Subject: Drifting inspection robot for DN150 water mains

Hello,

We are a start-up that surveys leaks for water utilities. Their DN150 mains can't be shut down, so we need a flow-powered, untethered inspection robot that drifts through the live pipe. Three utilities are waiting for trial units. After those we expect 40 a year.

It enters through a full-bore DN150 PN16 valve. The pipe bore is 150 mm, with bends of 229 mm centreline radius and some short elbows of 152 mm. Our launch tube takes 360 mm of length, and the catch net takes 1.8 kg. The robot must hang neutral in fresh water, with 15 g of adjustment either way.

Water runs at 0.1 to 0.6 m/s, 2 to 40 °C and up to 16 bar (160 m, IP68). Everything wetted must suit drinking water, and crews disinfect the robot between mains. They should be able to change damaged flow-driven parts in the van with hand tools.

On a run it listens for leaks, logs pressure and measures wall thickness at ten or more places round the pipe. That averages 0.5 W, and we need 2.5 hours adrift. If we lose it, we must be able to find it from the street for another 20 hours.

The launch tube or net can hold it in the flow to charge: 8 hours at 0.6 m/s is acceptable. Held flow can reach 2 m/s. The energy store should last five years of daily runs, about 1,250 charges, without opening the robot.

We aim for a build cost of €3,500 each, with no more than €5,000 of tooling. Our contract manufacturer is a general small-series firm with machining, sheet metal, welding, plastic and metal printing, moulding, casting, wire forming, coating and electronics assembly, plus the usual catalogue suppliers.

Regards,
Operations lead

# The design

**What the pipe and the water ask**

The hard cases are a 152 mm elbow, 16 bar outside, neutral weight, and charging from slow water. A robot adrift moves with the water and meets almost no flow, so it charges only while held and then lives on its store.

**1. A body that bends**

A stiff 130 mm cylinder passes the 152 mm elbow only up to 186 mm long: its inner side touches the wall at 77 mm radius, its outer corners at 227 mm. The 154 mm core plus one 89.5 mm pod already needs 243.5 mm. So the robot has three stiff parts: a dry core and a turbine pod on a gimbal at each end. The pods are 130 mm across, which leaves 10 mm all round. The straight length is 327 mm.

**2. A narrow core in an open cage**

A full-width hull 154 mm long would displace 2.04 litres. Neutral, it would weigh 2.04 kg, above the net's 1.8 kg, and it would block the ducts. The core is therefore 68 mm at the waist and 76 mm near the ends, and water passes between it and four struts. The struts also tie the two ends together, so the hull needs no threads for its caps. Each strut has a wide forked root and a narrow tip. They alternate, so one strut shape and one hub shape serve both ends.

**3. Gimbals inside the end caps**

With the joints outside the hubs, the pivots would move from 60 to about 90 mm from the middle and the robot would grow to 387 mm, too long for the launch tube. Each gimbal ring sits in its cap's recess instead, with four 5 mm pins.

Both axes are passive. A cone in the hub stops the neck at 25° in any direction. The collar's rounded edge swings at 54.3 mm about the pivot and the hub is trimmed to 53.3 mm, so they clear. A spring centres the pod with 1.6 N mm per degree. A short elbow takes an estimated 22°, which is 35 N mm, or about 0.4 N from the wall at the lip's shoulder, 89 mm out. In air the pod sinks to its stop. Held out level by one pod, the robot's other 1.1 kg levers on that stop: 11 N × 105 / 30 mm, plus the 11 N itself, is about 50 N on a pair of pins.

**4. Two turbines of opposite hand**

The centre of mass lies an estimated 1 mm below the centre of buoyancy, so the righting moment is at most 15 N mm. One rotor at its rated 20 N mm would roll the robot over. The two rotors are mirror images and their torques cancel.

About a fifth of the main's flow passes the ducts, an estimated 2 L/s at 0.6 m/s. The eight blades therefore have a fine pitch, about 42 mm over their outer half, and should turn at about 250 rpm. Each shaft then gives some 8 mN m against the generator's rated 20 and peak 30.

**5. A generator without a shaft seal**

A seal tight at 16 bar would take its friction out of those 8 mN m. Instead the stator is potted in a closed PPSU cup and the magnets turn outside it in the water. The wall is 1.5 mm and the water gap 0.8 mm. The rotor runs on water-lubricated acetal bushes on a fixed pin. The bell overlaps the cup's flange with a 0.5 mm gap, which keeps out grains large enough to jam the magnets.

At 250 rpm the machine makes only 0.05 × 26 = 1.3 V, so the power board steps it up.

**6. The store**

A small lithium-ion cell holds more energy, but 1,250 full charges, some in 2 °C water, are hard on it. Two 750 F lithium-ion capacitors in series give 375 F. From 7.5 to 5.6 V that is ½ × 375 × (7.5² − 5.6²) = 4.7 kJ. The next 1.2 kJ, down to 5 V, pulses the locating coil.

**7. Keeping 16 bar out**

The hull wall is 5 mm at the waist. Hoop stress at the bore is 2 × 1.6 × 34² / (34² − 29²) = 11.7 MPa. The long-tube formula gives collapse at about 25 bar, before any help from the caps. That is for ABS at room temperature under brief load; for hours at 40 °C it must be worked out before release. Water pushes each cap onto a shoulder with 5.0 kN, or 18 MPa on the 275 mm² that touch. Each cap has two O-rings, 58 × 2.5, squeezed 20%.

**8. Floating**

The core tube holds 0.19 litres of plastic. In PPSU it would be 45 g heavier than in ABS, while taking out every trim pin recovers only 21 g. So the tube is pressure-pipe ABS. Shell, collar, liner and lip are polypropylene, which floats. A foam sleeve in each pod adds about 68 g of lift. It has twelve holes for steel trim pins, four of them filled at the bottom as a keel.

**9. Sensors and wiring**

Each pod carries six ultrasonic transducers. The far half is the near half turned a quarter turn, so the two rings interleave at 30°. Their leads run through hollow vanes. One 6 mm umbilical per pod passes through the gimbal's centre, where it bends without stretching. A hydrophone sits in one cap and a pressure sensor in the other. Inside the core, every lead from the caps lies in one turn, so it can be plugged while the tray is outside the tube.

**Making it**

Injection moulds for the pod pieces would serve 80 pods a year and break the tooling limit.

- Turned: core tube (ABS); end caps and stator cups (PPSU); shells, collars, liners and lips (PP); necks and bushes (acetal); gimbal rings (aluminium, black anodised); rotor pins (316); foam sleeves. These are round shapes, with mating seats cut in one chucking where possible.
- Laser-sintered PA12: hubs, struts, vane carriers, rotors, spinners, tray. This allows hollow vanes and twisted blades. Wetted pieces are sealed with drinking-water epoxy, and the rotors are bored for bushes and magnets.
- Compression moulded: the silicone hub gasket, which beds the strut ends and seals nothing.
- Laser-cut: silicone rings, polyurethane coupling pads, acrylic panels.
- Wound: the centring springs, in 304 wire.
- Circuit boards: three, in FR4.
- Bought: stators, magnet rings, transducers, sensors, capacitors, coil, umbilicals with plugs, O-rings, pins, screws, washers, clips, inserts, spacers, potting resin.

**Assembly**

1. Build each end on the bench: hub, gasket, gimbal ring, neck and pins. Pass the plug through spring and neck, then fit cap, clip and four hub screws.
2. Push the far end into the tube with its leads hanging out of the near mouth. Set the struts and drive eight screws.
3. Build the tray, plug in both ends' leads and slide it in. Push on the near end with the M5 port open and drive eight screws. Vacuum-test, then close the port.
4. Solder and pot each generator in its vane carrier. Add foam and trim pins. Stack collar, carrier, liner, mouth ring and lip into the shell.
5. Plug each pod onto its neck and drive three screws through the mouth. Fit washers, rotor, retaining screw and spinner.

For service, the spinner pries off and one screw frees the rotor; three more free the pod. The lip unscrews by hand for trimming and disinfection.

**Check against the brief**

- Valve and bore: met, 130 mm in 150.
- Launch tube: met, 327 mm of 360.
- Mass: met by calculation, 1.51 kg (about 1.53 with cables) of 1.8.
- Neutral, ±15 g: to be tested in a tank. Eight pins out give −21 g and sixteen more in give +42 g, at 2.6 g each. The first eight are also the keel, about 10 of the 15 N mm that right the robot, so lift must be found elsewhere if the tank asks for them all.
- 229 mm bends: missed at 0.1 m/s, to be tested in faster water. They take an estimated 5° of 25. The spring then asks about 0.09 N from the wall, a little above the 0.07 N of drag at 0.1 m/s.
- 152 mm elbows: missed at 0.1 m/s, to be tested in faster water. At 0.1 m/s open-water drag is only about 0.07 N against the 0.4 N needed, so the robot may hang there in slow water. Before release the centring spring and the umbilical, whose own stiffness the 0.4 N leaves out, must together stay below 0.07 × 89 / 22 = 0.28 N mm per degree, so that a robot drifts through both kinds of bend at 0.1 m/s; the model that follows still has the stiff ones. Still to be worked out are an umbilical that soft, the spring that it leaves room for, and a finer balance of the pods. A softer spring steadies the pods less for their echoes: one trim pin too many, 1.6 N mm about the pivot, tilts a pod by about 1° on the present spring and by 6° at that limit.
- 16 bar, IP68, 2 to 40 °C: to be tested. The core gets a 24 bar proof test without the foam, which is rated for only 190 m.
- Drinking water and disinfection: to be tested. The sintered pieces and the foam depend on their epoxy coat. Strong chlorine attacks acetal and the aluminium rings, so the crews' disinfectant must be agreed or those materials changed.
- 2.5 hours at 0.5 W: to be tested. 4.7 kJ / 0.5 W is 2.6 hours, a thin margin, which 4% of converter loss or ageing uses up. A full power budget must show whether larger capacitors are needed.
- 20 hours of locating: to be tested. 1.2 kJ allows 17 mW on average. The coil's reach through an iron main and the soil isn't shown and has to be calculated.
- Charge in 8 hours at 0.6 m/s: to be tested. 6.1 kJ at about 0.24 W net is 7 hours.
- Held at 2 m/s: to be tested. The rotors run free at an estimated 1,230 rpm and 6.4 V, below a full store's 7.6 V. The drag on the held robot and its gimbals is still to be worked out.
- 1,250 charges: to be tested, on the capacitor supplier's data.
- Leak listening, pressure and wall thickness: to be tested. The sensors are there, with twelve places round the wall against ten, but a tilted pod may lose its echo; the tilt it bears must be known before a softer spring is chosen.
- Rotor change with hand tools: met, with a screwdriver for the spinner and a 2 mm hex key for one M3 screw.
- Cost: not costed. Quotes are needed against the €3,500 a robot and €5,000 of tooling. Turned and sintered pieces, one small mould, and hubs, caps and struts that are the same at both ends serve it.

The small righting moment comes with a balanced, narrow body: the robot can roll in swirling water. This stays open: if the buyer wants each reading's place round the pipe, the control board needs a roll sensor, which isn't in the model yet.

design.py (build123d, millimetres) builds the pieces and their assembly, and ends with product, the parts list, where each made piece names the folder of its shop programs. Its other words: bodies: what moves as one, the first standing still; joins: how the copies of a body hold; joints: a tree, each at 0 in the pose drawn; stops: copies that meet at the end of a range; springs: their two ends; cables: drawn only; order: each copy with the way it comes from, and how far; show: about six seconds of the product at work; yearly: how many are made in a year; spec: the ratings, loads, sizes and flows of such a product; drives: what moves each axis; balances: it walks, flies, swims or balances. Part 1 of 2:

FILE: design.py
"""Flow-powered leak inspection robot for drinking water mains.

A dry core in a cage of four struts carries a ducted turbine pod on a gimbal at each end.
Pieces of the core are built along z from the core's middle, pieces of a pod along z from its gimbal's centre.
The far half is the near half turned a quarter turn.
"""
import functools
import math

from build123d import *


# ---------------------------------------------------------------- axes
POD_R = 65
PIVOT = 60  # gimbal centres from the core's middle
SWIVEL = 25  # each way, about both gimbal axes
NEAR_YAW, FAR_YAW = 12, 15.5
ROTOR_CLOCK = 2
LEAD_IN = 0.5

# ---------------------------------------------------------------- fasteners
TAP_D, TAP_LENGTH, TAP_PILOT, TAP_DRILLED, TAP_CLEAR, TAP_SEAT = 2.9, 13, 2.3, 11.5, 3.2, 6.2  # thread-forming screw 2.9 x 13
M3, M3_CORE, M4, M4_PITCH, M5, M5_PITCH = 3, 2.5, 4, 0.7, 5, 0.8
PIN_D, PIN_LENGTH, PIN_PRESS, PIN_RUN, LUG_HOLE = 5, 10, 4.98, 5.1, 5.18  # dowel pin ISO 2338
SEAL_CORD, SEAL_GROOVE_W, SEAL_GAP, SEAL_LEAD, SEAL_LEAD_ANGLE = 1.5, 2.1, 1.2, 0.4, 30  # O-rings of the penetrators and sensors, squeezed 20%

# ---------------------------------------------------------------- core
CORE_END, WAIST_R, BULB_R, BULB_AT, FLARE_R, FLARE_AT = 77, 34, 38, 64, 36, 32
CORE_BORE_R, DRY_END = 29, 40
TAPER_AT, TUBE_END, TUBE_END_R = 70, 76.5, 34.5  # under the hub, for the water's way; the hub seats on the cap alone
SEAT_R, MOUTH_R, MOUTH_AT, SEAT_LEAD = 31.5, 32.5, 66, 15  # 63 H8
CAP_PLAY, CAP_FLOOR, RECESS_R = 0.05, 48.5, 25
ORING_BORE, ORING_CORD, GROOVE_W, GROOVE_DEPTH, GROOVES = 58, 2.5, 3.3, 2, (44, 51)  # O-ring 58 x 2.5
ENTRY_D, ENTRY_SEAL_BORE, ENTRY_SEALS, ENTRY_FLANGE_D, ENTRY_FLANGE_T = 12, 9.5, (43.3, 46.4), 16, 1  # the water presses the penetrator's flange onto the cap
ENTRY_END, ENTRY_NOSE, CLIP_BORE, CLIP_D, CLIP_T = 36.5, 52, 10, 20, 1.2  # E-clip DIN 6799
PORT_AT, SENSOR_D, SENSOR_T, SENSOR_SEAT_D, SENSOR_WAY_D, SENSOR_SEAL_BORE = 15.5, 11, 4.2, 11.1, 7, 8.5  # the water presses a sensor onto its seat, a lug of the hub keeps it there
VENT_AT, VENT_SIDE, VENT_SEAT_R, VENT_SEAT_D, VENT_LENGTH = 30, -45, 34.6, 10, 6  # vent and leak test port, in the open between two struts
KEY_W, KEY_AT, KEY_R, KEY_PLAY = 4, 74.5, 35.5, 0.2  # a key on each hub clocks the tube, and so the port
PEG_D, PEG_HOLE, PEG_AT, PEG_LENGTH = 3, 3.4, 25.5, 2.5  # clocks the tray

# ---------------------------------------------------------------- hubs and struts
HUB_LIP, HUB_LINE, RING_END, HUB_END = 68.5, 70, 83, 85.5
HUB_BORE_R, GASKET_R, HUB_R, PAD_R = 40.5, 42, 43.5, 48.5
HUB_SWEEP_R = 53.3  # about the gimbal's centre: the collar passes over it
GASKET_T, PAD_BLEND = 1.2, 1.5
ROOT_PAD_HALF, ROOT_PAD_ARC, TIP_PAD_ARC = 30, 41, 22.5
ROOT_END, ROOT_HALF, ROOT_CORNER = 81.5, 29.2, 8
TIP_END, TIP_HALF, TIP_CORNER = 77, 12.5, 7.5
NOTCH_AT, NOTCH_HALF, NOTCH_FLARE, NOTCH_CORNER = 67, 9.3, 13, 1.5
TAB_AT, TAB_TOP = 75, 47.6
PANEL_W, PANEL_L, PANEL_T, PANEL_CORNER, PANEL_AT, PANEL_SIDE = 14, 6, 1, 1, 80, 90
# Strut sections: along it, half width, crown, height of the edges, thickness in the middle and at the edges
STRUT_ROWS = [(-78, 12.4, 48.4, 44.6, 4.9, 2.7), (-58, 11.0, 49.3, 45.9, 4.8, 2.2), (-38, 10.4, 49.8, 46.9, 4.5, 1.9),
              (-18, 10.7, 50.0, 47.3, 4.2, 1.8), (2, 12.0, 50.0, 47.1, 4.0, 1.8), (22, 14.6, 49.8, 45.8, 4.0, 1.8),
              (42, 18.6, 49.4, 43.3, 4.3, 1.9), (62, 24.2, 49.0, 39.5, 4.7, 2.2), (82, 31.0, 48.4, 34.4, 4.9, 2.8)]
TENON_D, TENON_R, TENON_PLAY, TENON_RAMP, TENON_FADE_R = 6.4, 42.2, 0.4, 11, 46
ROOT_TENON_X, TIP_TENON_X, TENON_LENGTH, SCREW_WALL = 20, 4, 12.5, 2.8
FLANGE_R, FLANGE_END, HUB_SCREW_R, HUB_SCREW_SEAT, SPOKE_W = 33, 82.5, 28.7, 80, 7
PILOT_BORE_R, PILOT_LENGTH, PILOT_PLAY, LUG_W, LUG_PLAY = 22, 4, 0.15, 18, 0.3

# ---------------------------------------------------------------- gimbal
BALL_R, NECK_R, NECK_BORE_R, NECK_START, NECK_SHOULDER, NECK_END, NECK_SPIGOT, NECK_SCREW_R, NECK_SCREW = 14.3, 11, 6.1, -5, 30.5, 41, 1.5, 19.3, 18
NECK_FLARE = ((7.6, 8.5), (9.3, 0), (11.2, NECK_START))  # room for the spring as it bends
RING_BORE_R, RING_R, RING_T, RING_BEVEL = 14.5, 18.5, 9, (2, 1.5)
LUG_Y = RING_R + LUG_PLAY
INNER_PIN_AT, OUTER_PIN_AT = 9.9, 14.6
SPRING_WIRE, SPRING_D, SPRING_COILS, SPRING_FREE, SPRING_SEAT = 1.2, 14.8, 5, 25, 10.5  # centres the pod with 1.6 N mm a degree
SPRING_FOOT = CAP_FLOOR + ENTRY_FLANGE_T
SPRING_FITTED = PIVOT + SPRING_SEAT - SPRING_FOOT
PLUG_D, PLUG_START, PLUG_END, PLUG_NOSE_D, PLUG_NOSE, PLUG_FLAT, RECEPTACLE_D = 12, 22, 43, 10, 6.5, 5, 16  # the plug passes through spring and neck
SET_SCREW_AT, SET_SCREW_SIDE, SET_SCREW = 27.5, 135, 5

# ---------------------------------------------------------------- pod
COLLAR_START, COLLAR_R, COLLAR_BORE_R = 14, 55.4, 52.3
COLLAR_FLARE_AT, COLLAR_FLARE_END = 23, 28
SHELL_START, SHELL_END, CREST_AT, SHELL_ARC, SHELL_EDGE = 22, 87, 59, 150, 1.2
WAIST_RING_R, WAIST_RING_BORE_R, WAIST_RING_T = 59.3, 54, 1.5
MOUTH_RING_R, MOUTH_RING_T, MOUTH_RING_GAP = 61.7, 2.5, 2.2
LIP_R, LIP_END, LIP_ARC, RIM_R, RIM_BORE_R, BELL_MOUTH_ARC = 62.3, 103.5, 26, 56.8, 55, 24
DUCT_R, SEAM_AT = 51, 92
DUCT_OUT_R, ROOM_R, SLIP, SINTERED_SLIP = 53, 59.6, 0.1, 0.15
SHOULDER_AT, SHOULDER_R, SHOULDER_T, ROOM_AT = 25, 58, 2.5, 31
LIP_THREAD_R, LIP_PITCH, LIP_START, RELIEF_W = 60.5, 1.5, 79.5, 3  # M121 x 1.5
LIP_RELIEF_R, SHELL_RELIEF_R = 59.3, 60.7
SHELL_RELIEF = (LIP_START - LEAD_IN - RELIEF_W, LIP_START - LEAD_IN)
LIP_SHOULDER = SHELL_END + MOUTH_RING_GAP
LIP_RUN_OUT = LIP_SHOULDER - MOUTH_RING_T
ROOM_LEAD = 3  # eases the sonar's pads into the shell
SONAR_AT, SONAR_SEAT_R, SONAR_D, SONAR_LENGTH, COUPLING_D, COUPLING_T = 50, 52.3, 10, 6, 9, 1.5  # each pad is squeezed 0.2 on the shell, so that no air lies in the beam
CARRIER_START, CARRIER_END, VANES, BOSS_W, BOSS_PLAY = 42, 58, 6, 13, 0.2
VANE_CLOCK = 30  # the vanes pass between the heads of the strut screws
FLOOD_W, FLOOD_DEPTH = 8, 1.5  # the foam's room floods, rinses and drains through twelve such notches
# Vane sections, swept clear of the hub: distance from the axis, middle, chord, thickness
VANE_ROWS = [(21, 45, 7.8, 7), (26, 45.4, 8.4, 7), (33, 48.2, 8.2, 6), (52, 50.2, 12.2, 6)]
WIRE_WAY_D, WIRE_WAY = 2.5, ((13.5, 44.4), (54, 51.2))
NACELLE_R, NACELLE_END, NACELLE_BORE_R = 23, 49, 15.5
FOAM_START, FOAM_END, FOAM_SLOT_W, FOAM_SLIP = 31, 79, 14, 0.2
TRIM_D, TRIM_LENGTH, TRIM_HOLE, TRIM_DRAIN, TRIM_HOLES = 4, 30, 4.2, 2.5, 12  # dowel pins ISO 2338 as trim weights, behind the lip
TRIM_R, TRIM_FLOOR = (DUCT_OUT_R + ROOM_R) / 2, FOAM_END - TRIM_LENGTH - LEAD_IN
TRIM_SIDES = (-45, -15, 15, 45)  # the holes that are filled, from the bottom: they are the keel too

# ---------------------------------------------------------------- generator and rotor
CUP_R, CUP_BORE_R, CUP_PILOT, CUP_FLANGE_END, CUP_FLOOR, CUP_END = 15.5, 14, 47, 53, 65.5, 67
STATOR_R, STATOR_BORE_R, STATOR_AT, STATOR_STACK, END_TURN, SLOTS, DISC_T = 13.95, 5, 56.5, 7, 2, 9, 1
STATOR_BACK, STATOR_SEAT_R, BOSS_END = STATOR_AT - END_TURN, STATOR_BORE_R - 0.05, 52
HALLS = 3  # in neighbouring slots: under twelve poles they switch a third of a period apart
MAGNET_BORE_R, MAGNET_R, MAGNET_AT, MAGNET_LENGTH, MAGNET_GLUE = 16.3, 21, 56, 8, 0.05
AXLE_D, STUD_D, STUD_LENGTH, AXLE_COLLAR_D, AXLE_COLLAR_T, AXLE_FLATS, AXLE_END = 5.9, M4, 10, 10, 2, 8, 84.5  # the bushes close 0.04 when pressed in
THRUST_D, THRUST_T, END_FLOAT, KEEPER_D, KEEPER_T, KEEPER_SCREW = 10, 1, 0.5, 9, 0.8, 6
STUD_PITCH, STUD_RELIEF, STUD_RELIEF_R, STUD_TAPPED, STUD_DRILLED, KEEPER_TAPPED, KEEPER_DRILLED = M4_PITCH, 1.4, 1.5, 11.2, 12.4, 6.5, 8  # M4 and M3
STUD_PILOT_D, STUD_PILOT, STUD_PILOT_PLAY = 6, 1.5, 0.02  # centres the pin in the cup
BUSH_BORE, BUSH_D, BUSH_PRESS, BUSH_FLANGE_D, BUSH_FLANGE_T, BUSH_LENGTH = 6, 9, 0.08, 11, 1, 6
BUSH_BACK = CUP_END + AXLE_COLLAR_T + THRUST_T + END_FLOAT / 2
BUSH_FRONT = AXLE_END - THRUST_T - END_FLOAT / 2
BELL_R, BELL_START, BELL_SHOULDER, BELL_WAIST, BELL_FLOOR, NOSE_R, NOSE_END = 25.5, 51, 61, (20, 72.5), 68, 10, 87
SKIRT_GAP = 0.5  # the bell overlaps the cup's flange: no grain gets in that the magnets' wider gap can't pass
SPINNER_RISE = 3.5
SPINNER_SEAT_R, BUSH_BOSS_R, FINGERS, FINGER_T, FINGER_SLIT = 8.5, 6.5, 6, 1.2, 3.8  # the spinner's snap: 12 N on, 30 N off
BEAD, BEAD_AT, BEAD_W, BEAD_LEAD, BEAD_RETURN = 0.5, 78, 0.3, 20, 45
PRY_W, PRY_DEPTH, PRY_SIDE = 4, 1.5, 38  # two notches for a screwdriver, between the blades
BLADES, TIP_R, BLADE_EDGE = 8, 50, 1
# Blade sections: distance from the axis, angle spanned, leading edge, depth along the axis, thickness
# The depths give a fine pitch, to suit the fifth of the main's flow that passes a duct
BLADE_ROWS = [(7.6, 50, 85.8, 8, 3.4), (22, 46, 87.2, 6, 2.6), (36.5, 43, 88.4, 5.3, 2), (51, 42, 89.4, 5.1, 1.6)]

# ---------------------------------------------------------------- electronics; x along the core, z up from its axis
BOARD_L, BOARD_T, BOARD_CORNER, BOARD_HOLE, BOARD_HOLES, SPACER = 58, 1.6, 2, 2.7, (49, 32), 5
POWER_W, CONTROL_W, SONAR_W = 44, 43, 40
POWER_AT = -1
CONTROL_AT = POWER_AT + BOARD_T + SPACER
SONAR_BOARD_AT = CONTROL_AT + BOARD_T + SPACER
STACK_SCREW, INSERT_D, INSERT_LENGTH, POST_D = 20, 3.5, 5, 7
TRAY_PLAY, TRAY_WALL, TRAY_HOOP, TRAY_FLOOR, TRAY_FLOOR_W = 0.3, 2, 3, -22.5, 34
CELL_D, CELL_LENGTH, CELL_Y, CELL_Z, CRADLE_X, CRADLE_T, CRADLE_PLAY = 18, 40, 10.3, -11.4, 11, 6, 0.2
COIL_D, COIL_LENGTH, COIL_X = 18, 10, 23
UMBILICAL_D, COAX_D, RIBBON_D, SPLICE_R, SPLICE_BEND = 6, 1.2, 1, 11, 4
LOOP_TURN, LOOP_AT, LOOP_PITCH, LOOP_Z, LOOP_RADII = 33, 35.5, 2, 3, {"motor": 17.5, "ring": 19.5, "sensor": 21.5}  # the caps' leads lie in one turn before the tray
# Sockets: x and y of each one's middle on its board, and the way that its mouth faces
SOCKETS = {"power": {"near motor": (-25.5, 6, 180), "cells": (-24.5, -6.5, 180), "far motor": (25.5, 0, 0), "link": (0, 18.5, 90)},
           "control": {"link": (0, 18, 90), "sonar": (0, -17.5, 270), "pressure": (25.5, 5, 0), "coil": (25.5, -5, 0)},
           "sonar": {"near ring": (-25.5, 4, 180), "hydrophone": (-25.5, -7.5, 180), "far ring": (25.5, 0, 0), "sonar": (0, -16.5, 270)}}
WIRED_PLUGS = {"cells": (4, 1.5), "coil": (2, 1), "hydrophone": (3, 1)}  # ways and pitch of the plugs that take single wires: Molex Pico-Lock, JST SH
SOCKET_MOUTH, SOCKET_HEIGHT, LEAD_PITCH = 4.6, 1.5, 7.5  # to the back of the mated plug

BASE = (Align.CENTER, Align.CENTER, Align.MIN)


def tan(degrees):
    return math.tan(math.radians(degrees))


def polar(r, degrees):
    return r * math.cos(math.radians(degrees)), r * math.sin(math.radians(degrees))


def half_section(*points):
    """The face to revolve, through (r, z); a third number is the radius of an arc to that point, positive clockwise."""
    with BuildSketch(Plane.XZ) as sketch:
        with BuildLine():
            for a, b in zip(points, points[1:] + points[:1]):
                RadiusArc(a[:2], b[:2], b[2]) if len(b) > 2 else Line(a[:2], b)
        make_face()
    return sketch.sketch


def rims(part, *places):
    """The round edges at these (r, z)."""
    return [e for e in part.edges().filter_by(GeomType.CIRCLE)
            if any(abs(e.radius - r) < 0.01 and (e.arc_center - Vector(0, 0, z)).length < 0.01 for r, z in places)]


def radial(angle, r, z):
    """A plane at that radius and height which looks outward."""
    return Plane(origin=(*polar(r, angle), z), x_dir=(0, 0, 1), z_dir=(*polar(1, angle), 0))


# ================================================================ core
def make_core_tube():
    lead = (MOUTH_R - SEAT_R) / tan(SEAT_LEAD)
    flare = Vector(FLARE_R - WAIST_R, FLARE_AT)
    waist_arc = flare.length ** 2 / (2 * flare.X)
    bulb = Vector(BULB_R - FLARE_R, BULB_AT - FLARE_AT)
    bulb_arc = bulb.length ** 2 / (2 * bulb.X)
    end = [(BULB_R, TAPER_AT), (TUBE_END_R, TUBE_END), (MOUTH_R, TUBE_END), (MOUTH_R, MOUTH_AT), (SEAT_R, MOUTH_AT - lead), (SEAT_R, DRY_END), (CORE_BORE_R, DRY_END)]
    with BuildPart() as part:
        revolve(half_section((BULB_R, -BULB_AT), (FLARE_R, -FLARE_AT, -bulb_arc), (FLARE_R, FLARE_AT, waist_arc), (BULB_R, BULB_AT, -bulb_arc),
                             *end, *[(r, -z) for r, z in end[::-1]]), Axis.Z)
        chamfer(rims(part, *[(r, way * z) for way in (1, -1) for r, z in ((MOUTH_R, TUBE_END), (CORE_BORE_R, DRY_END))]), LEAD_IN)
        # the port and the hubs' keyways
        with Locations(radial(0, BULB_R, VENT_AT)):
            CounterBoreHole(M5 / 2, VENT_SEAT_D / 2, BULB_R - VENT_SEAT_R, BULB_R - CORE_BORE_R + 1)
        with BuildSketch(radial(0, BULB_R, 0)), GridLocations(2 * TUBE_END, 0, 2, 1):
            SlotCenterToCenter(2 * (TUBE_END - KEY_AT), KEY_W)
        extrude(amount=SEAT_R - BULB_R, mode=Mode.SUBTRACT)
    return part.part


def make_end_cap():
    """The water presses it onto the tube's shoulder; out of water its hub and the struts hold it."""
    spigot, head, groove = SEAT_R - CAP_PLAY, MOUTH_R - SLIP, SEAT_R - GROOVE_DEPTH
    grooves = [p for z in GROOVES for p in ((spigot, z), (groove, z), (groove, z + GROOVE_W), (spigot, z + GROOVE_W))]
    with BuildPart() as part:
        revolve(half_section((ENTRY_D / 2, DRY_END), (spigot, DRY_END), *grooves, (spigot, MOUTH_AT), (head, MOUTH_AT + head - spigot), (head, CORE_END),
                             (RECESS_R, CORE_END), (RECESS_R, CAP_FLOOR), (ENTRY_D / 2 + SEAL_LEAD, CAP_FLOOR), (ENTRY_D / 2, CAP_FLOOR - SEAL_LEAD / tan(SEAL_LEAD_ANGLE))), Axis.Z)
        chamfer(rims(part, (spigot, DRY_END), (RECESS_R, CORE_END), (head, CORE_END)), LEAD_IN)
        with Locations((0, PORT_AT, CAP_FLOOR)):
            CounterSinkHole(SENSOR_SEAT_D / 2, SENSOR_SEAT_D / 2 + SEAL_LEAD, SENSOR_T, 2 * SEAL_LEAD_ANGLE)
            Hole(SENSOR_WAY_D / 2, CAP_FLOOR - DRY_END)
        with Locations((0, 0, CORE_END)), PolarLocations(HUB_SCREW_R, 4):
            Hole(TAP_PILOT / 2, TAP_DRILLED)
        with Locations((0, -PEG_AT, DRY_END)):
            Hole(PEG_HOLE / 2, PEG_LENGTH + LEAD_IN)
    return part.part


# ================================================================ cage
# A hub has the strut roots and its gimbal lugs at +-y, the strut tips at +-x.
def plan(end, half, corner):
    """A strut's end seen from outside: x across it, y along the core."""
    with BuildSketch() as sketch:
        with Locations((0, end)):
            RectangleRounded(2 * half, 4 * end, corner, align=(Align.CENTER, Align.MAX))
    return sketch.sketch


def notch_plan(start, inset=0):
    """The notch of a strut's root from start on, drawn in by inset."""
    half = [NOTCH_HALF - inset + (z - NOTCH_AT) * tan(NOTCH_FLARE) for z in (start, HUB_END + 1)]
    with BuildSketch() as sketch:
        Polygon((-half[0], start), (half[0], start), (half[1], HUB_END + 1), (-half[1], HUB_END + 1), align=None)
        fillet(sketch.vertices().group_by(Axis.Y)[0], NOTCH_CORNER)
    return sketch.sketch


def outward(sketch, *angles):
    """A plan drawn out from the axis, toward each angle."""
    with BuildPart() as part:
        for angle in angles:
            with BuildSketch(Plane(origin=(0, 0, 0), x_dir=(*polar(1, angle + 90), 0), z_dir=(*polar(1, angle), 0))):
                add(sketch)
            extrude(amount=POD_R)
    return part.part


ROOTS, TIPS = (90, 270), (0, 180)
ROOT_TENON_Y, TIP_TENON_Y = (math.sqrt(TENON_R ** 2 - x ** 2) for x in (ROOT_TENON_X, TIP_TENON_X))
ROOT_SCREWS = [(a * ROOT_TENON_X, b * ROOT_TENON_Y) for a in (1, -1) for b in (1, -1)]
TIP_SCREWS = [(b * TIP_TENON_Y, a * TIP_TENON_X) for a in (1, -1) for b in (1, -1)]


def hub_outline(bore_r):
    """The hub's ring with its four pads."""
    with BuildSketch() as sketch:
        with GridLocations(0, 2 * (PAD_R - ROOT_PAD_ARC), 1, 2):
            Circle(ROOT_PAD_ARC)
        Rectangle(2 * ROOT_PAD_HALF, 2 * POD_R, mode=Mode.INTERSECT)
        with GridLocations(2 * (PAD_R - TIP_PAD_ARC), 0, 2, 1):
            Circle(TIP_PAD_ARC)
        Circle(HUB_R)
        fillet(sketch.vertices(), PAD_BLEND)
        Circle(bore_r, mode=Mode.SUBTRACT)
    return sketch.sketch


@functools.cache
def hub_envelope():
    """What the collar leaves free as the pod swivels."""
    low, high = (math.sqrt(HUB_SWEEP_R ** 2 - (z - PIVOT) ** 2) for z in (HUB_LIP, HUB_END))
    with BuildPart() as part:
        revolve(half_section((0, HUB_LIP), (low, HUB_LIP), (high, HUB_END, -HUB_SWEEP_R), (0, HUB_END)), Axis.Z)
    return part.part


@functools.cache
def gasket_zone():
    """All that the gasket and the struts' ends take out of a hub."""
    with BuildPart() as part:
        add(outward(plan(ROOT_END + GASKET_T, ROOT_HALF + GASKET_T, ROOT_CORNER + GASKET_T), *ROOTS))
        add(outward(notch_plan(TAB_AT + GASKET_T, GASKET_T), *ROOTS), mode=Mode.SUBTRACT)
        add(outward(plan(TIP_END + GASKET_T, TIP_HALF + GASKET_T, TIP_CORNER + GASKET_T), *TIPS))
        Cylinder(POD_R, HUB_LINE + GASKET_T, align=BASE)
        Cylinder(GASKET_R, HUB_END, align=BASE, mode=Mode.SUBTRACT)
    return part.part


@functools.cache
def strut_beds():
    """The beds of the struts' ends, the holes of their tenons, and the windows before the tabs."""
    with BuildPart() as part:
        add(outward(plan(ROOT_END, ROOT_HALF, ROOT_CORNER), *ROOTS))
        add(outward(notch_plan(NOTCH_AT - 2, LEAD_IN / 2), *ROOTS), mode=Mode.SUBTRACT)
        add(outward(plan(TIP_END, TIP_HALF, TIP_CORNER), *TIPS))
        Cylinder(HUB_R, HUB_END, align=BASE, mode=Mode.SUBTRACT)
        with Locations(*ROOT_SCREWS):
            Cylinder((TENON_D + TENON_PLAY) / 2, ROOT_END + GASKET_T, align=BASE)
        with BuildSketch(), GridLocations(2 * TIP_TENON_Y, 0, 2, 1):
            SlotCenterToCenter(2 * TIP_TENON_X, TENON_D + TENON_PLAY, rotation=90)
        extrude(amount=TIP_END + GASKET_T)
        add(outward(notch_plan(NOTCH_AT - 2) & plan(TAB_AT, ROOT_HALF, 1), *ROOTS))
        Cylinder(FLANGE_R, HUB_END, align=BASE, mode=Mode.SUBTRACT)
    return part.part


def make_hub():
    stop = [((z - PIVOT) * tan(SWIVEL) + NECK_R / math.cos(math.radians(SWIVEL)), z) for z in (HUB_LINE, FLANGE_END)]
    pilot_r, pilot_at = RECESS_R - PILOT_PLAY, CORE_END - PILOT_LENGTH
    with BuildPart() as part:
        # ring and pads
        with BuildSketch(Plane.XY.offset(HUB_LIP)):
            add(hub_outline(HUB_BORE_R))
        extrude(amount=HUB_END - HUB_LIP)
        add(hub_envelope(), mode=Mode.INTERSECT)
        with BuildSketch(Plane.XY.offset(RING_END)):
            Rectangle(2 * POD_R, 2 * POD_R)
            Rectangle(2 * ROOT_PAD_HALF, 2 * POD_R, mode=Mode.SUBTRACT)
            Rectangle(2 * POD_R, 2 * (TIP_HALF + GASKET_T), mode=Mode.SUBTRACT)
        extrude(amount=HUB_END - RING_END, mode=Mode.SUBTRACT)
        # spokes, with the water's way between them
        with BuildSketch(Plane.XY.offset(CORE_END)):
            for x, y in ROOT_SCREWS:
                Rectangle(TENON_R, SPOKE_W, rotation=math.degrees(math.atan2(y, x)), align=(Align.MIN, Align.CENTER))
            Rectangle(2 * TENON_R - 2, 2 * TIP_TENON_X + SPOKE_W + 2)
            Circle(FLANGE_R)
        extrude(amount=FLANGE_END - CORE_END)
        with Locations(*[(x, y, CORE_END) for x, y in ROOT_SCREWS]):
            Cylinder(TENON_D / 2 + 0.8, HUB_END - CORE_END, align=BASE)
        # the pilot, the gimbal's lugs, the neck's stop and the tube's key
        revolve(half_section((PILOT_BORE_R, pilot_at), (pilot_r - LEAD_IN, pilot_at), (pilot_r, pilot_at + LEAD_IN), (pilot_r, CORE_END), (PILOT_BORE_R, CORE_END)), Axis.Z)
        with BuildSketch(Plane.XY.offset(CAP_FLOOR + LUG_PLAY)):
            Circle(pilot_r - SLIP)
            Rectangle(LUG_W, 2 * RECESS_R, mode=Mode.INTERSECT)
            Rectangle(2 * RECESS_R, 2 * LUG_Y, mode=Mode.SUBTRACT)
        extrude(amount=CORE_END - CAP_FLOOR - LUG_PLAY)
        chamfer(part.edges().group_by(Axis.Z)[0], LEAD_IN)
        revolve(half_section((0, HUB_LINE), *stop, (0, FLANGE_END)), Axis.Z, mode=Mode.SUBTRACT)
        with Locations((0, 0, PIVOT)):
            Cylinder(LUG_HOLE / 2, 2 * RECESS_R, rotation=(90, 0, 0), mode=Mode.SUBTRACT)
        with BuildSketch(radial(VENT_SIDE, MOUTH_R + KEY_PLAY, (KEY_AT + CORE_END) / 2)):
            SlotCenterToCenter(CORE_END - KEY_AT, KEY_W - 2 * KEY_PLAY)
        extrude(amount=KEY_R - MOUTH_R - KEY_PLAY)
        with Locations(radial(VENT_SIDE, FLANGE_R - 1, (CORE_END + FLANGE_END) / 2)):
            Box(FLANGE_END - CORE_END, KEY_W, KEY_R - FLANGE_R + 1, align=BASE)
        # beds
        add(gasket_zone(), mode=Mode.SUBTRACT)
        add(strut_beds(), mode=Mode.SUBTRACT)
        with BuildSketch(radial(PANEL_SIDE, TAB_TOP - PANEL_T, PANEL_AT)):
            RectangleRounded(PANEL_L + 0.4, PANEL_W + 0.4, PANEL_CORNER)
        extrude(amount=3, mode=Mode.SUBTRACT)
        # screws
        with Locations(*[(x, y, HUB_END) for x, y in ROOT_SCREWS]):
            Hole(TAP_CLEAR / 2, SCREW_WALL + 1)
        with Locations(*[(x, y, HUB_END) for x, y in TIP_SCREWS]):
            CounterBoreHole(TAP_CLEAR / 2, TAP_SEAT / 2, HUB_END - TIP_END - GASKET_T - SCREW_WALL, HUB_END - TIP_END)
        with Locations((0, 0, FLANGE_END)), PolarLocations(HUB_SCREW_R, 4):
            CounterBoreHole(TAP_CLEAR / 2, TAP_SEAT / 2, FLANGE_END - HUB_SCREW_SEAT, FLANGE_END - CORE_END)
    return part.part


def make_hub_gasket():
    """The green edging in which the struts' ends are bedded. It seals nothing."""
    with BuildPart() as part:
        with BuildSketch(Plane.XY.offset(HUB_LINE)):
            add(hub_outline(HUB_BORE_R))
        extrude(amount=HUB_END - HUB_LINE)
        add(hub_envelope(), mode=Mode.INTERSECT)
        add(gasket_zone(), mode=Mode.INTERSECT)
        add(strut_beds(), mode=Mode.SUBTRACT)
    return part.part


def make_strut():
    """Along z with its forked root at +z, bowed out toward +y."""
    with BuildPart() as part:
        for z, half, crown, edge, thick, edge_thick in STRUT_ROWS:
            out = Vector(half, edge).normalized()
            top = Vector(half, edge) - Vector(out.Y, -out.X) * (edge_thick / 4)
            low, side = top - out * edge_thick, Vector(half, edge) - out * (edge_thick / 2)
            with BuildSketch(Plane.XY.offset(z)):
                with BuildLine():
                    ThreePointArc((-top.X, top.Y), (0, crown), top)
                    ThreePointArc(top, side, low)
                    ThreePointArc(low, (0, crown - thick), (-low.X, low.Y))
                    ThreePointArc((-low.X, low.Y), (-side.X, side.Y), (-top.X, top.Y))
                make_face()
        loft()
        add(outward(plan(ROOT_END, ROOT_HALF, ROOT_CORNER), 90), mode=Mode.INTERSECT)
        add(outward(notch_plan(NOTCH_AT), 90), mode=Mode.SUBTRACT)
        tip_corners = plan(TIP_END + 2, TIP_HALF + 2, 1) - plan(TIP_END, TIP_HALF, TIP_CORNER) - plan(TIP_END - TIP_CORNER, POD_R, 1)
        add(outward(tip_corners.rotate(Axis.Z, 180), 90), mode=Mode.SUBTRACT)
        # tenons, which fade into the underside
        root_end, tip_end = ROOT_END + GASKET_T, -TIP_END - GASKET_T
        for x in (ROOT_TENON_X, -ROOT_TENON_X):
            with BuildSketch(Plane.XY.offset(root_end - TENON_LENGTH - TENON_RAMP)), Locations((x * 0.9, math.sqrt(TENON_FADE_R ** 2 - (x * 0.9) ** 2))):
                Circle(1)
            for z in (root_end - TENON_LENGTH, root_end):
                with BuildSketch(Plane.XY.offset(z)), Locations((x, ROOT_TENON_Y)):
                    Circle(TENON_D / 2)
            loft(ruled=True)
            with Locations((x, ROOT_TENON_Y, root_end)):
                Hole(TAP_PILOT / 2, TAP_DRILLED)
        for z, y, d in ((tip_end, TIP_TENON_Y, TENON_D), (tip_end + TENON_LENGTH, TIP_TENON_Y, TENON_D), (tip_end + TENON_LENGTH + TENON_RAMP, TENON_FADE_R, 2)):
            with BuildSketch(Plane.XY.offset(z)), Locations((0, y)):
                SlotCenterToCenter(2 * TIP_TENON_X, d)
        loft(ruled=True)
        with Locations((0, TIP_TENON_Y, tip_end)), GridLocations(2 * TIP_TENON_X, 0, 2, 1):
            Hole(TAP_PILOT / 2, TAP_DRILLED)
    return part.part


def make_inset_panel():
    with BuildPart() as part:
        with BuildSketch():
            RectangleRounded(PANEL_L, PANEL_W, PANEL_CORNER)
        extrude(amount=PANEL_T)
    return part.part


# ================================================================ gimbal
def make_gimbal_ring():
    """The cross of the joint: all four pins are pressed into it."""
    (across, along), half = RING_BEVEL, RING_T / 2
    with BuildPart() as part:
        revolve(half_section((RING_BORE_R, -half), (RING_R - across, -half), (RING_R, along - half), (RING_R, half - along), (RING_R - across, half), (RING_BORE_R, half)), Axis.Z)
        chamfer(rims(part, (RING_BORE_R, -half), (RING_BORE_R, half)), LEAD_IN)
        with PolarLocations(0, 2, angular_range=180):
            Cylinder(PIN_PRESS / 2, 2 * RING_R, rotation=(0, 90, 0), mode=Mode.SUBTRACT)
    return part.part


def make_neck():
    """A ball in the ring, a stem that meets the hub's stop, and the tail of the nacelle, which carries the pod."""
    spigot, top, rim = NACELLE_BORE_R - 2 * SLIP, NECK_END + NECK_SPIGOT, NECK_SHOULDER + (NACELLE_R - NECK_R) * tan(SWIVEL)
    with BuildPart() as part:
        revolve(half_section((NECK_BORE_R, SPRING_SEAT), (NECK_FLARE[0][0], SPRING_SEAT), *NECK_FLARE, (math.sqrt(BALL_R ** 2 - NECK_START ** 2), NECK_START),
                             (NECK_R, math.sqrt(BALL_R ** 2 - NECK_R ** 2), -BALL_R), (NECK_R, NECK_SHOULDER), (NACELLE_R, rim), (NACELLE_R, NECK_END),
                             (spigot, NECK_END), (spigot, top), (NECK_BORE_R, top)), Axis.Z)
        chamfer(rims(part, (spigot, top), (NECK_BORE_R, SPRING_SEAT)), LEAD_IN)
        Cylinder(PIN_RUN / 2, 2 * RING_R, rotation=(0, 90, 0), mode=Mode.SUBTRACT)
        with Locations(radial(SET_SCREW_SIDE, NECK_R, SET_SCREW_AT)):
            Hole(M4 / 2, NECK_R - PLUG_FLAT + 1)
        with Locations((0, 0, NECK_END)), PolarLocations(NECK_SCREW_R, 3, 90 + VANE_CLOCK):
            Hole(M3 / 2, NECK_END - NECK_SHOULDER)
    return part.part


def make_centring_spring():
    """It stands round the umbilical, across the gimbal's centre, and bends with the pod."""
    return flat_ring(SPRING_D / 2 - SPRING_WIRE, SPRING_D / 2, SPRING_FITTED)


# ================================================================ pod
def barrel(z):
    return POD_R - SHELL_ARC + math.sqrt(SHELL_ARC ** 2 - (z - CREST_AT) ** 2)


def make_pod_shell():
    relief = SHELL_RELIEF
    with BuildPart() as part:
        revolve(half_section((COLLAR_R + SLIP, SHELL_START), (barrel(SHELL_START), SHELL_START), (barrel(SHELL_END), SHELL_END, -SHELL_ARC),
                             (LIP_THREAD_R, SHELL_END), (LIP_THREAD_R, relief[1]), (SHELL_RELIEF_R, relief[1]), (SHELL_RELIEF_R, relief[0]), (ROOM_R, relief[0] - ROOM_LEAD),
                             (ROOM_R, ROOM_AT), (SHOULDER_R + 2 * SLIP, SHOULDER_AT + SHOULDER_T), (SHOULDER_R + 2 * SLIP, SHOULDER_AT), (COLLAR_R + SLIP, SHOULDER_AT)), Axis.Z)
        fillet(rims(part, (barrel(SHELL_START), SHELL_START)), SHELL_EDGE)
        chamfer(rims(part, (barrel(SHELL_END), SHELL_END), (COLLAR_R + SLIP, SHOULDER_AT)), LEAD_IN)
    return part.part


def make_collar():
    groove = SHELL_START - WAIST_RING_T
    with BuildPart() as part:
        revolve(half_section((COLLAR_BORE_R, COLLAR_START), (COLLAR_R, COLLAR_START), (COLLAR_R, groove), (WAIST_RING_BORE_R, groove),
                             (WAIST_RING_BORE_R, SHELL_START), (COLLAR_R, SHELL_START), (COLLAR_R, SHOULDER_AT), (SHOULDER_R, SHOULDER_AT),
                             (SHOULDER_R, SHOULDER_AT + SHOULDER_T), (DUCT_OUT_R, SHOULDER_AT + SHOULDER_T), (DUCT_OUT_R, CARRIER_START),
                             (DUCT_R, CARRIER_START), (DUCT_R, COLLAR_FLARE_END), (COLLAR_BORE_R, COLLAR_FLARE_AT)), Axis.Z)
        fillet(rims(part, (COLLAR_R, COLLAR_START)), SHELL_EDGE)
        fillet(rims(part, (COLLAR_BORE_R, COLLAR_START)), 0.8)
    return part.part


def make_lip():
    shoulder, run_out, seat = LIP_SHOULDER, LIP_RUN_OUT, DUCT_OUT_R + SLIP
    with BuildPart() as part:
        revolve(half_section((seat, LIP_START), (LIP_THREAD_R - 1, LIP_START), (LIP_THREAD_R, LIP_START + 1), (LIP_THREAD_R, run_out), (LIP_RELIEF_R, run_out),
                             (LIP_RELIEF_R, shoulder), (LIP_R, shoulder), (RIM_R, LIP_END, -LIP_ARC), (RIM_BORE_R, LIP_END),
                             (DUCT_R, SEAM_AT, -BELL_MOUTH_ARC), (seat, SEAM_AT)), Axis.Z)
        fillet(rims(part, (RIM_R, LIP_END), (RIM_BORE_R, LIP_END)), 0.8)
        chamfer(rims(part, (seat, LIP_START)), LEAD_IN)
    return part.part


def make_duct_liner():
    with BuildPart() as part:
        revolve(half_section((DUCT_R, CARRIER_END), (DUCT_OUT_R, CARRIER_END), (DUCT_OUT_R, SEAM_AT), (DUCT_R, SEAM_AT)), Axis.Z)
        chamfer(rims(part, *[(r, z) for r in (DUCT_R, DUCT_OUT_R) for z in (CARRIER_END, SEAM_AT)]), 0.3)
    return part.part


def flat_ring(bore_r, r, thickness):
    with BuildPart() as part:
        with BuildSketch():
            Circle(r)
            Circle(bore_r, mode=Mode.SUBTRACT)
        extrude(amount=thickness)
    return part.part


def make_mouth_ring():
    """Bumper, and spring washer of the lip's thread."""
    return flat_ring(LIP_RELIEF_R, MOUTH_RING_R, MOUTH_RING_T)


def make_waist_ring():
    """Bumper over the shell's end, stretched into the collar's groove."""
    return flat_ring(WAIST_RING_BORE_R, WAIST_RING_R, WAIST_RING_T)


def make_buoyancy_sleeve():
    """It lifts out behind the lip, for trimming and for disinfection."""
    bore, r = DUCT_OUT_R + FOAM_SLIP, ROOM_R - FOAM_SLIP
    with BuildPart() as part:
        revolve(half_section((bore, FOAM_START), (r, FOAM_START), (r, FOAM_END), (bore, FOAM_END)), Axis.Z)
        chamfer(rims(part, (bore, FOAM_END), (r, FOAM_START)), LEAD_IN)
        with Locations((0, 0, FOAM_START)), PolarLocations(DUCT_OUT_R, VANES):
            Box(20, FOAM_SLOT_W, CARRIER_END - FOAM_START, align=BASE, mode=Mode.SUBTRACT)
        with Locations((0, 0, TRIM_FLOOR)), PolarLocations(TRIM_R, TRIM_HOLES, 180 / TRIM_HOLES):
            Cylinder(TRIM_HOLE / 2, FOAM_END - TRIM_FLOOR, align=BASE, mode=Mode.SUBTRACT)
            CounterSinkHole(TRIM_DRAIN / 2, TRIM_HOLE / 2, TRIM_FLOOR - FOAM_START, 118)
    return part.part


def make_coupling_pad():
    with BuildPart() as part:
        Cylinder(COUPLING_D / 2, COUPLING_T, align=BASE)
    return part.part


def make_vane_carrier():
    with BuildPart() as part:
        # bosses of the transducers, which centre the carrier in the shell
        with BuildSketch(Plane.XY.offset(CARRIER_START)):
            with PolarLocations(DUCT_OUT_R, VANES):
                Rectangle(20, BOSS_W)
            Circle(ROOM_R - BOSS_PLAY, mode=Mode.INTERSECT)
            Circle(DUCT_OUT_R)
            Circle(DUCT_R, mode=Mode.SUBTRACT)
        extrude(amount=CARRIER_END - CARRIER_START)
        for k in range(VANES):
            for r, z, chord, thick in VANE_ROWS:
                with BuildSketch(radial(k * 360 / VANES, r, z)):
                    Ellipse(chord / 2, thick / 2)
            loft(ruled=True)
        # nacelle, open at the back for soldering and potting
        revolve(half_section((NACELLE_BORE_R + LEAD_IN, NECK_END), (NACELLE_R, NECK_END), (NACELLE_R, NACELLE_END), (NACELLE_BORE_R + LEAD_IN, NACELLE_END),
                             (NACELLE_BORE_R, NACELLE_END - LEAD_IN), (NACELLE_BORE_R, NECK_END + LEAD_IN)), Axis.Z)
        with Locations((0, 0, NACELLE_END)):
            Cylinder(NACELLE_R + LEAD_IN, 3, align=BASE, mode=Mode.SUBTRACT)
        (r0, z0), (r1, z1) = WIRE_WAY
        for k in range(VANES):
            angle = k * 360 / VANES
            with Locations(Plane(origin=(*polar(r0, angle), z0), z_dir=(*polar(r1 - r0, angle), z1 - z0))):
                Cylinder(WIRE_WAY_D / 2, math.hypot(r1 - r0, z1 - z0), align=BASE, mode=Mode.SUBTRACT)
            with Locations(radial(angle, SONAR_SEAT_R, SONAR_AT)):
                Cylinder(SONAR_D / 2 + SINTERED_SLIP, 10, align=BASE, mode=Mode.SUBTRACT)
            with Locations(radial(angle, DUCT_R - 1, SONAR_AT)), GridLocations(CARRIER_END - CARRIER_START, 0, 2, 1):
                Box(2 * FLOOD_DEPTH, FLOOD_W, 10, align=BASE, mode=Mode.SUBTRACT)
        with Locations((0, 0, NACELLE_END)), PolarLocations(NECK_SCREW_R, 3, 90):
            Hole(TAP_CLEAR / 2 + SLIP, NACELLE_END - NECK_END)
    return part.part


# ================================================================ generator and rotor
def make_stator_cup():
    pilot = NACELLE_BORE_R - SINTERED_SLIP
    with BuildPart() as part:
        revolve(half_section((CUP_BORE_R, CUP_PILOT), (pilot, CUP_PILOT), (pilot, NACELLE_END), (NACELLE_R, NACELLE_END), (NACELLE_R, CUP_FLANGE_END),
                             (CUP_R, CUP_FLANGE_END), (CUP_R, CUP_END), (0, CUP_END), (0, BOSS_END), (STATOR_SEAT_R, BOSS_END),
                             (STATOR_SEAT_R, CUP_FLOOR), (CUP_BORE_R, CUP_FLOOR)), Axis.Z)
        chamfer(rims(part, (CUP_R, CUP_END)), LEAD_IN)
        chamfer(rims(part, (NACELLE_R, CUP_FLANGE_END), (pilot, CUP_PILOT), (CUP_BORE_R, CUP_PILOT)), 0.3)
        with Locations((0, 0, CUP_END)):
            CounterBoreHole(STUD_D / 2, STUD_PILOT_D / 2, STUD_PILOT + LEAD_IN, STUD_TAPPED)
            Hole((STUD_D - STUD_PITCH) / 2, STUD_DRILLED)
        with Locations((0, 0, CUP_FLANGE_END)), PolarLocations(NECK_SCREW_R, 3, 90):
            Hole(TAP_CLEAR / 2, CUP_FLANGE_END - NACELLE_END)
    return part.part


def make_rotor_pin():
    tip, step, collar, pilot = CUP_END - STUD_LENGTH, CUP_END - STUD_PILOT, CUP_END + AXLE_COLLAR_T, STUD_PILOT_D / 2 - STUD_PILOT_PLAY
    with BuildPart() as part:
        revolve(half_section((0, tip), (STUD_D / 2, tip), (STUD_D / 2, step - STUD_RELIEF), (STUD_RELIEF_R, step - STUD_RELIEF), (STUD_RELIEF_R, step), (pilot, step), (pilot, CUP_END),
                             (AXLE_COLLAR_D / 2, CUP_END), (AXLE_COLLAR_D / 2, collar), (AXLE_D / 2, collar), (AXLE_D / 2, AXLE_END), (0, AXLE_END)), Axis.Z)
        chamfer(rims(part, (STUD_D / 2, tip)), LEAD_IN)
        chamfer(rims(part, (AXLE_D / 2, AXLE_END), (pilot, step)), 0.3)
        with Locations((0, 0, CUP_END)), PolarLocations(AXLE_FLATS / 2, 2):
            Box(AXLE_FLATS, AXLE_COLLAR_D, AXLE_COLLAR_T, align=(Align.MIN, Align.CENTER, Align.MIN), mode=Mode.SUBTRACT)
        with Locations((0, 0, AXLE_END)):
            Hole(M3 / 2, KEEPER_TAPPED)
            Hole(M3_CORE / 2, KEEPER_DRILLED)
    return part.part


def make_bush():
    """Pressed in up to its flange; should it creep loose, the thrust washer keeps it there."""
    r = (BUSH_D + BUSH_PRESS) / 2
    with BuildPart() as part:
        revolve(half_section((BUSH_BORE / 2, 0), (BUSH_FLANGE_D / 2, 0), (BUSH_FLANGE_D / 2, BUSH_FLANGE_T), (r, BUSH_FLANGE_T), (r, BUSH_LENGTH), (BUSH_BORE / 2, BUSH_LENGTH)), Axis.Z)
        chamfer(rims(part, (r, BUSH_LENGTH), (BUSH_BORE / 2, 0)), 0.3)
    return part.part


def blade():
    """Along +x: lens sections with round edges on a right-handed helix, the leading edge toward +y and the mouth."""
    with BuildPart() as part:
        for x, span, lead, depth, thick in BLADE_ROWS:
            nose, tail = Vector(x * tan(span / 2), lead), Vector(-x * tan(span / 2), lead - depth)
            middle, up = (nose + tail) / 2, Vector(tail.Y - nose.Y, nose.X - tail.X).normalized()
            with BuildSketch(Plane.YZ.offset(x)):
                with BuildLine():
                    upper = ThreePointArc(nose + up * BLADE_EDGE / 2, middle + up * thick / 2, tail + up * BLADE_EDGE / 2)
                    lower = ThreePointArc(tail - up * BLADE_EDGE / 2, middle - up * thick / 2, nose - up * BLADE_EDGE / 2)
                    TangentArc(upper @ 1, lower @ 0, tangent=upper % 1)
                    TangentArc(lower @ 1, upper @ 0, tangent=lower % 1)
                make_face()
        loft()
        Cylinder(TIP_R, LIP_END, align=BASE, mode=Mode.INTERSECT)
    return part.part


FINGER_END = BEAD_AT - (BEAD + SINTERED_SLIP) / tan(BEAD_LEAD)


@functools.cache
def make_near_rotor():
    back, front, floor = BUSH_BACK + BUSH_FLANGE_T, BUSH_FRONT - BUSH_FLANGE_T, FINGER_END - LEAD_IN
    skirt, seat, well = NACELLE_R + SKIRT_GAP, MAGNET_R + MAGNET_GLUE, BUSH_FLANGE_D / 2 + 1
    groove, crest = SPINNER_SEAT_R + BEAD + SINTERED_SLIP, BEAD_AT + BEAD_W
    with BuildPart() as part:
        revolve(half_section((skirt, BELL_START), (BELL_R, BELL_START), (BELL_R, BELL_SHOULDER), (*BELL_WAIST, -15), (NOSE_R, NOSE_END, 60),
                             (BUSH_D / 2, NOSE_END), (BUSH_D / 2, back), (well, back), (well, BELL_FLOOR), (MAGNET_BORE_R + LEAD_IN, BELL_FLOOR),
                             (MAGNET_BORE_R + LEAD_IN, MAGNET_AT + MAGNET_LENGTH), (seat, MAGNET_AT + MAGNET_LENGTH), (seat, MAGNET_AT), (skirt, MAGNET_AT)), Axis.Z)
        chamfer(rims(part, (skirt, BELL_START), (seat, MAGNET_AT)), 0.3)
        with PolarLocations(0, BLADES):
            add(blade())
        # the pocket of the spinner's fingers, and its pry notches
        revolve(half_section((0, front), (BUSH_BOSS_R, front), (BUSH_BOSS_R, floor), (groove, floor), (groove, crest), (SPINNER_SEAT_R, crest + (groove - SPINNER_SEAT_R) / tan(BEAD_RETURN)),
                             (SPINNER_SEAT_R, NOSE_END - 0.3), (SPINNER_SEAT_R + 0.3, NOSE_END), (0, NOSE_END)), Axis.Z, mode=Mode.SUBTRACT)
        with Locations((0, 0, NOSE_END)):
            Box(2 * NOSE_R + 3, PRY_W, 2 * PRY_DEPTH, rotation=(0, 0, PRY_SIDE), mode=Mode.SUBTRACT)
    return part.part


def make_far_rotor():
    """Of the other hand, so that the two torques cancel"""
    with BuildPart() as part:
        add(make_near_rotor())
        mirror(about=Plane.XZ, mode=Mode.REPLACE)
    return part.part


def make_spinner():
    r, bead, crest = SPINNER_SEAT_R - SLIP, SPINNER_SEAT_R + BEAD, BEAD_AT + BEAD_W
    dome = (NOSE_R ** 2 + (SPINNER_RISE - LEAD_IN) ** 2) / (2 * (SPINNER_RISE - LEAD_IN))
    with BuildPart() as part:
        revolve(half_section((r - FINGER_T, FINGER_END), (SPINNER_SEAT_R - SINTERED_SLIP, FINGER_END), (bead, BEAD_AT), (bead, crest), (r, crest + (bead - r) / tan(BEAD_RETURN)),
                             (r, NOSE_END), (NOSE_R, NOSE_END), (NOSE_R, NOSE_END + LEAD_IN), (0, NOSE_END + SPINNER_RISE, -dome),
                             (0, NOSE_END + LEAD_IN), (r - FINGER_T - LEAD_IN, NOSE_END + LEAD_IN), (r - FINGER_T, NOSE_END)), Axis.Z)
        for k in range(FINGERS):
            with BuildSketch(radial(k * 360 / FINGERS, BUSH_BOSS_R, FINGER_END)):
                RectangleRounded(2 * (NOSE_END - FINGER_END), FINGER_SLIT, 1)
            extrude(amount=NOSE_R - BUSH_BOSS_R, mode=Mode.SUBTRACT)
    return part.part

# ================================================================ electronics
POSTS = [(a * BOARD_HOLES[0] / 2, b * BOARD_HOLES[1] / 2) for a in (1, -1) for b in (1, -1)]


def make_tray():
    r, end, floor_top = CORE_BORE_R - TRAY_PLAY, DRY_END - TRAY_PLAY, TRAY_FLOOR + TRAY_WALL
    with BuildPart() as part:
        with Locations((0, 0, TRAY_FLOOR)):
            Box(2 * end, TRAY_FLOOR_W, TRAY_WALL, align=BASE)
        with Locations(*[(x, y, floor_top) for x, y in POSTS]):
            Cylinder(POST_D / 2, POWER_AT - floor_top, align=BASE)
        # cradles of the capacitors and of the coil
        for x, width, seats, d in ((-CRADLE_X, 4 * CELL_Y + 3, (CELL_Y, -CELL_Y), CELL_D), (CRADLE_X, 4 * CELL_Y + 3, (CELL_Y, -CELL_Y), CELL_D),
                                   (COIL_X + COIL_LENGTH / 2, COIL_D + 4, (0,), COIL_D)):
            with BuildSketch(Plane.YZ.offset(x)):
                with Locations((0, TRAY_FLOOR)):
                    Rectangle(width, CELL_Z - TRAY_FLOOR, align=(Align.CENTER, Align.MIN))
                with Locations(*[(y, CELL_Z) for y in seats]):
                    Circle(d / 2 + CRADLE_PLAY, mode=Mode.SUBTRACT)
            extrude(amount=CRADLE_T / 2, both=True)
        # hoops, which centre it in the tube
        for x in (-end, end - TRAY_HOOP):
            with BuildSketch(Plane.YZ.offset(x)):
                Circle(r + 1)
                Circle(r - TRAY_WALL, mode=Mode.SUBTRACT)
                with Locations((0, floor_top)):
                    Rectangle(TRAY_FLOOR_W, r + floor_top, align=(Align.CENTER, Align.MAX))
            extrude(amount=TRAY_HOOP)
        Cylinder(r, 2 * end, rotation=(0, 90, 0), mode=Mode.INTERSECT)
        with Locations(Plane(origin=(end, 0, -PEG_AT), z_dir=(1, 0, 0))):
            Cylinder(PEG_D / 2, PEG_LENGTH, align=BASE)
        chamfer(part.edges().group_by(Axis.X)[-1], LEAD_IN)
        with Locations(*[(x, y, POWER_AT) for x, y in POSTS]):
            Hole(INSERT_D / 2, INSERT_LENGTH + 3)
    return part.part


def bare_board(width):
    with BuildPart() as part:
        with BuildSketch():
            RectangleRounded(BOARD_L, width, BOARD_CORNER)
            with Locations(*POSTS):
                Circle(BOARD_HOLE / 2, mode=Mode.SUBTRACT)
        extrude(amount=BOARD_T)
    return part.part


def make_power_board():
    return bare_board(POWER_W)


def make_control_board():
    return bare_board(CONTROL_W)


def make_ultrasound_board():
    return bare_board(SONAR_W)


# ================================================================ bought parts, all
def turned(*points):
    with BuildPart() as part:
        revolve(half_section(*points), Axis.Z)
    return part.part


def pan_screw(d, length, head_d, head_h, point=0.3, tip_d=None):
    tip_r = tip_d / 2 if tip_d else d / 2 - point
    return turned((0, -length), (tip_r, -length), (d / 2, point - length), (d / 2, 0), (head_d / 2, 0), (head_d / 2, head_h * 0.5), (head_d * 0.32, head_h), (0, head_h))


def make_tapping_screw():
    return pan_screw(TAP_D, TAP_LENGTH, 5.5, 2.4, 2.3, 0.6)


def make_stack_screw():
    return pan_screw(2.5, STACK_SCREW, 5, 2.1)


def button_screw(length):
    return turned((0, -length), (1.15, -length), (1.5, 0.35 - length), (1.5, 0), (2.85, 0), (2.85, 0.25), (1.15, 1.65, -3.5), (0, 1.65))


def make_retaining_screw():
    return button_screw(KEEPER_SCREW)


def make_neck_screw():
    return button_screw(NECK_SCREW)


def make_set_screw():
    return turned((0, -SET_SCREW), (1.55, -SET_SCREW), (M4 / 2, LEAD_IN - SET_SCREW), (M4 / 2, 0), (0, 0))


def make_test_plug():
    return pan_screw(M5, VENT_LENGTH, 9.5, 3.7)  # its own O-ring, in a groove under the head, is not drawn


def dowel(d, length):
    r, edge = d / 2, d / 10
    return turned((0, 0), (r - edge, 0), (r, edge), (r, length - edge), (r - edge, length), (0, length))


def make_gimbal_pin():
    return dowel(PIN_D, PIN_LENGTH)


def make_trim_pin():
    return dowel(TRIM_D, TRIM_LENGTH)


def make_thrust_washer():
    return flat_ring(3.05, THRUST_D / 2, THRUST_T)


def make_retaining_washer():
    return flat_ring(1.6, KEEPER_D / 2, KEEPER_T)


def make_spacer():
    return flat_ring(BOARD_HOLE / 2, 2.5, SPACER)


def make_insert():
    return turned((1.25, -INSERT_LENGTH), (INSERT_D / 2, -INSERT_LENGTH), (INSERT_D / 2, 0), (1.25, 0))


def make_o_ring(bore=ORING_BORE, cord=ORING_CORD):
    with BuildPart() as part:
        Torus((bore + cord) / 2, cord / 2)
    return part.part


def make_penetrator_o_ring():
    return make_o_ring(ENTRY_SEAL_BORE, SEAL_CORD)


def make_sensor_o_ring():
    return make_o_ring(SENSOR_SEAL_BORE, SEAL_CORD)


def seal_groove(r, seat_d, z):
    root, low, high = seat_d / 2 - SEAL_GAP, z - SEAL_GROOVE_W / 2, z + SEAL_GROOVE_W / 2
    return [(r, low), (root, low), (root, high), (r, high)]


def capsule():
    r = SENSOR_D / 2
    return turned((0, -SENSOR_T), (r - 0.2, -SENSOR_T), (r, 0.2 - SENSOR_T), *seal_groove(r, SENSOR_SEAT_D, -SENSOR_T / 2), (r, 0), (0, 0))


def make_hydrophone():
    return capsule()


def make_pressure_sensor():
    return capsule()


CLIP_AT = DRY_END - SLIP - CLIP_T


def make_penetrator():
    """Its nose centres the spring."""
    r, flange, nose = ENTRY_D / 2 - CAP_PLAY, ENTRY_FLANGE_D / 2, SPRING_D / 2 - SPRING_WIRE - SINTERED_SLIP
    return turned((UMBILICAL_D / 2, ENTRY_END), (r - LEAD_IN, ENTRY_END), (r, ENTRY_END + LEAD_IN), (r, CLIP_AT), (CLIP_BORE / 2, CLIP_AT), (CLIP_BORE / 2, DRY_END), (r, DRY_END),
                  *[p for z in ENTRY_SEALS for p in seal_groove(r, ENTRY_D, z)], (r, CAP_FLOOR), (flange, CAP_FLOOR), (flange, SPRING_FOOT), (nose, SPRING_FOOT),
                  (nose - 2 * LEAD_IN, ENTRY_NOSE), (UMBILICAL_D / 2, ENTRY_NOSE))


def make_penetrator_clip():
    with BuildPart() as part:
        with BuildSketch():
            Circle(CLIP_D / 2)
            Circle(CLIP_BORE / 2, mode=Mode.SUBTRACT)
            Rectangle(CLIP_D, 0.85 * CLIP_BORE, align=(Align.MIN, Align.CENTER), mode=Mode.SUBTRACT)
        extrude(amount=CLIP_T)
    return part.part
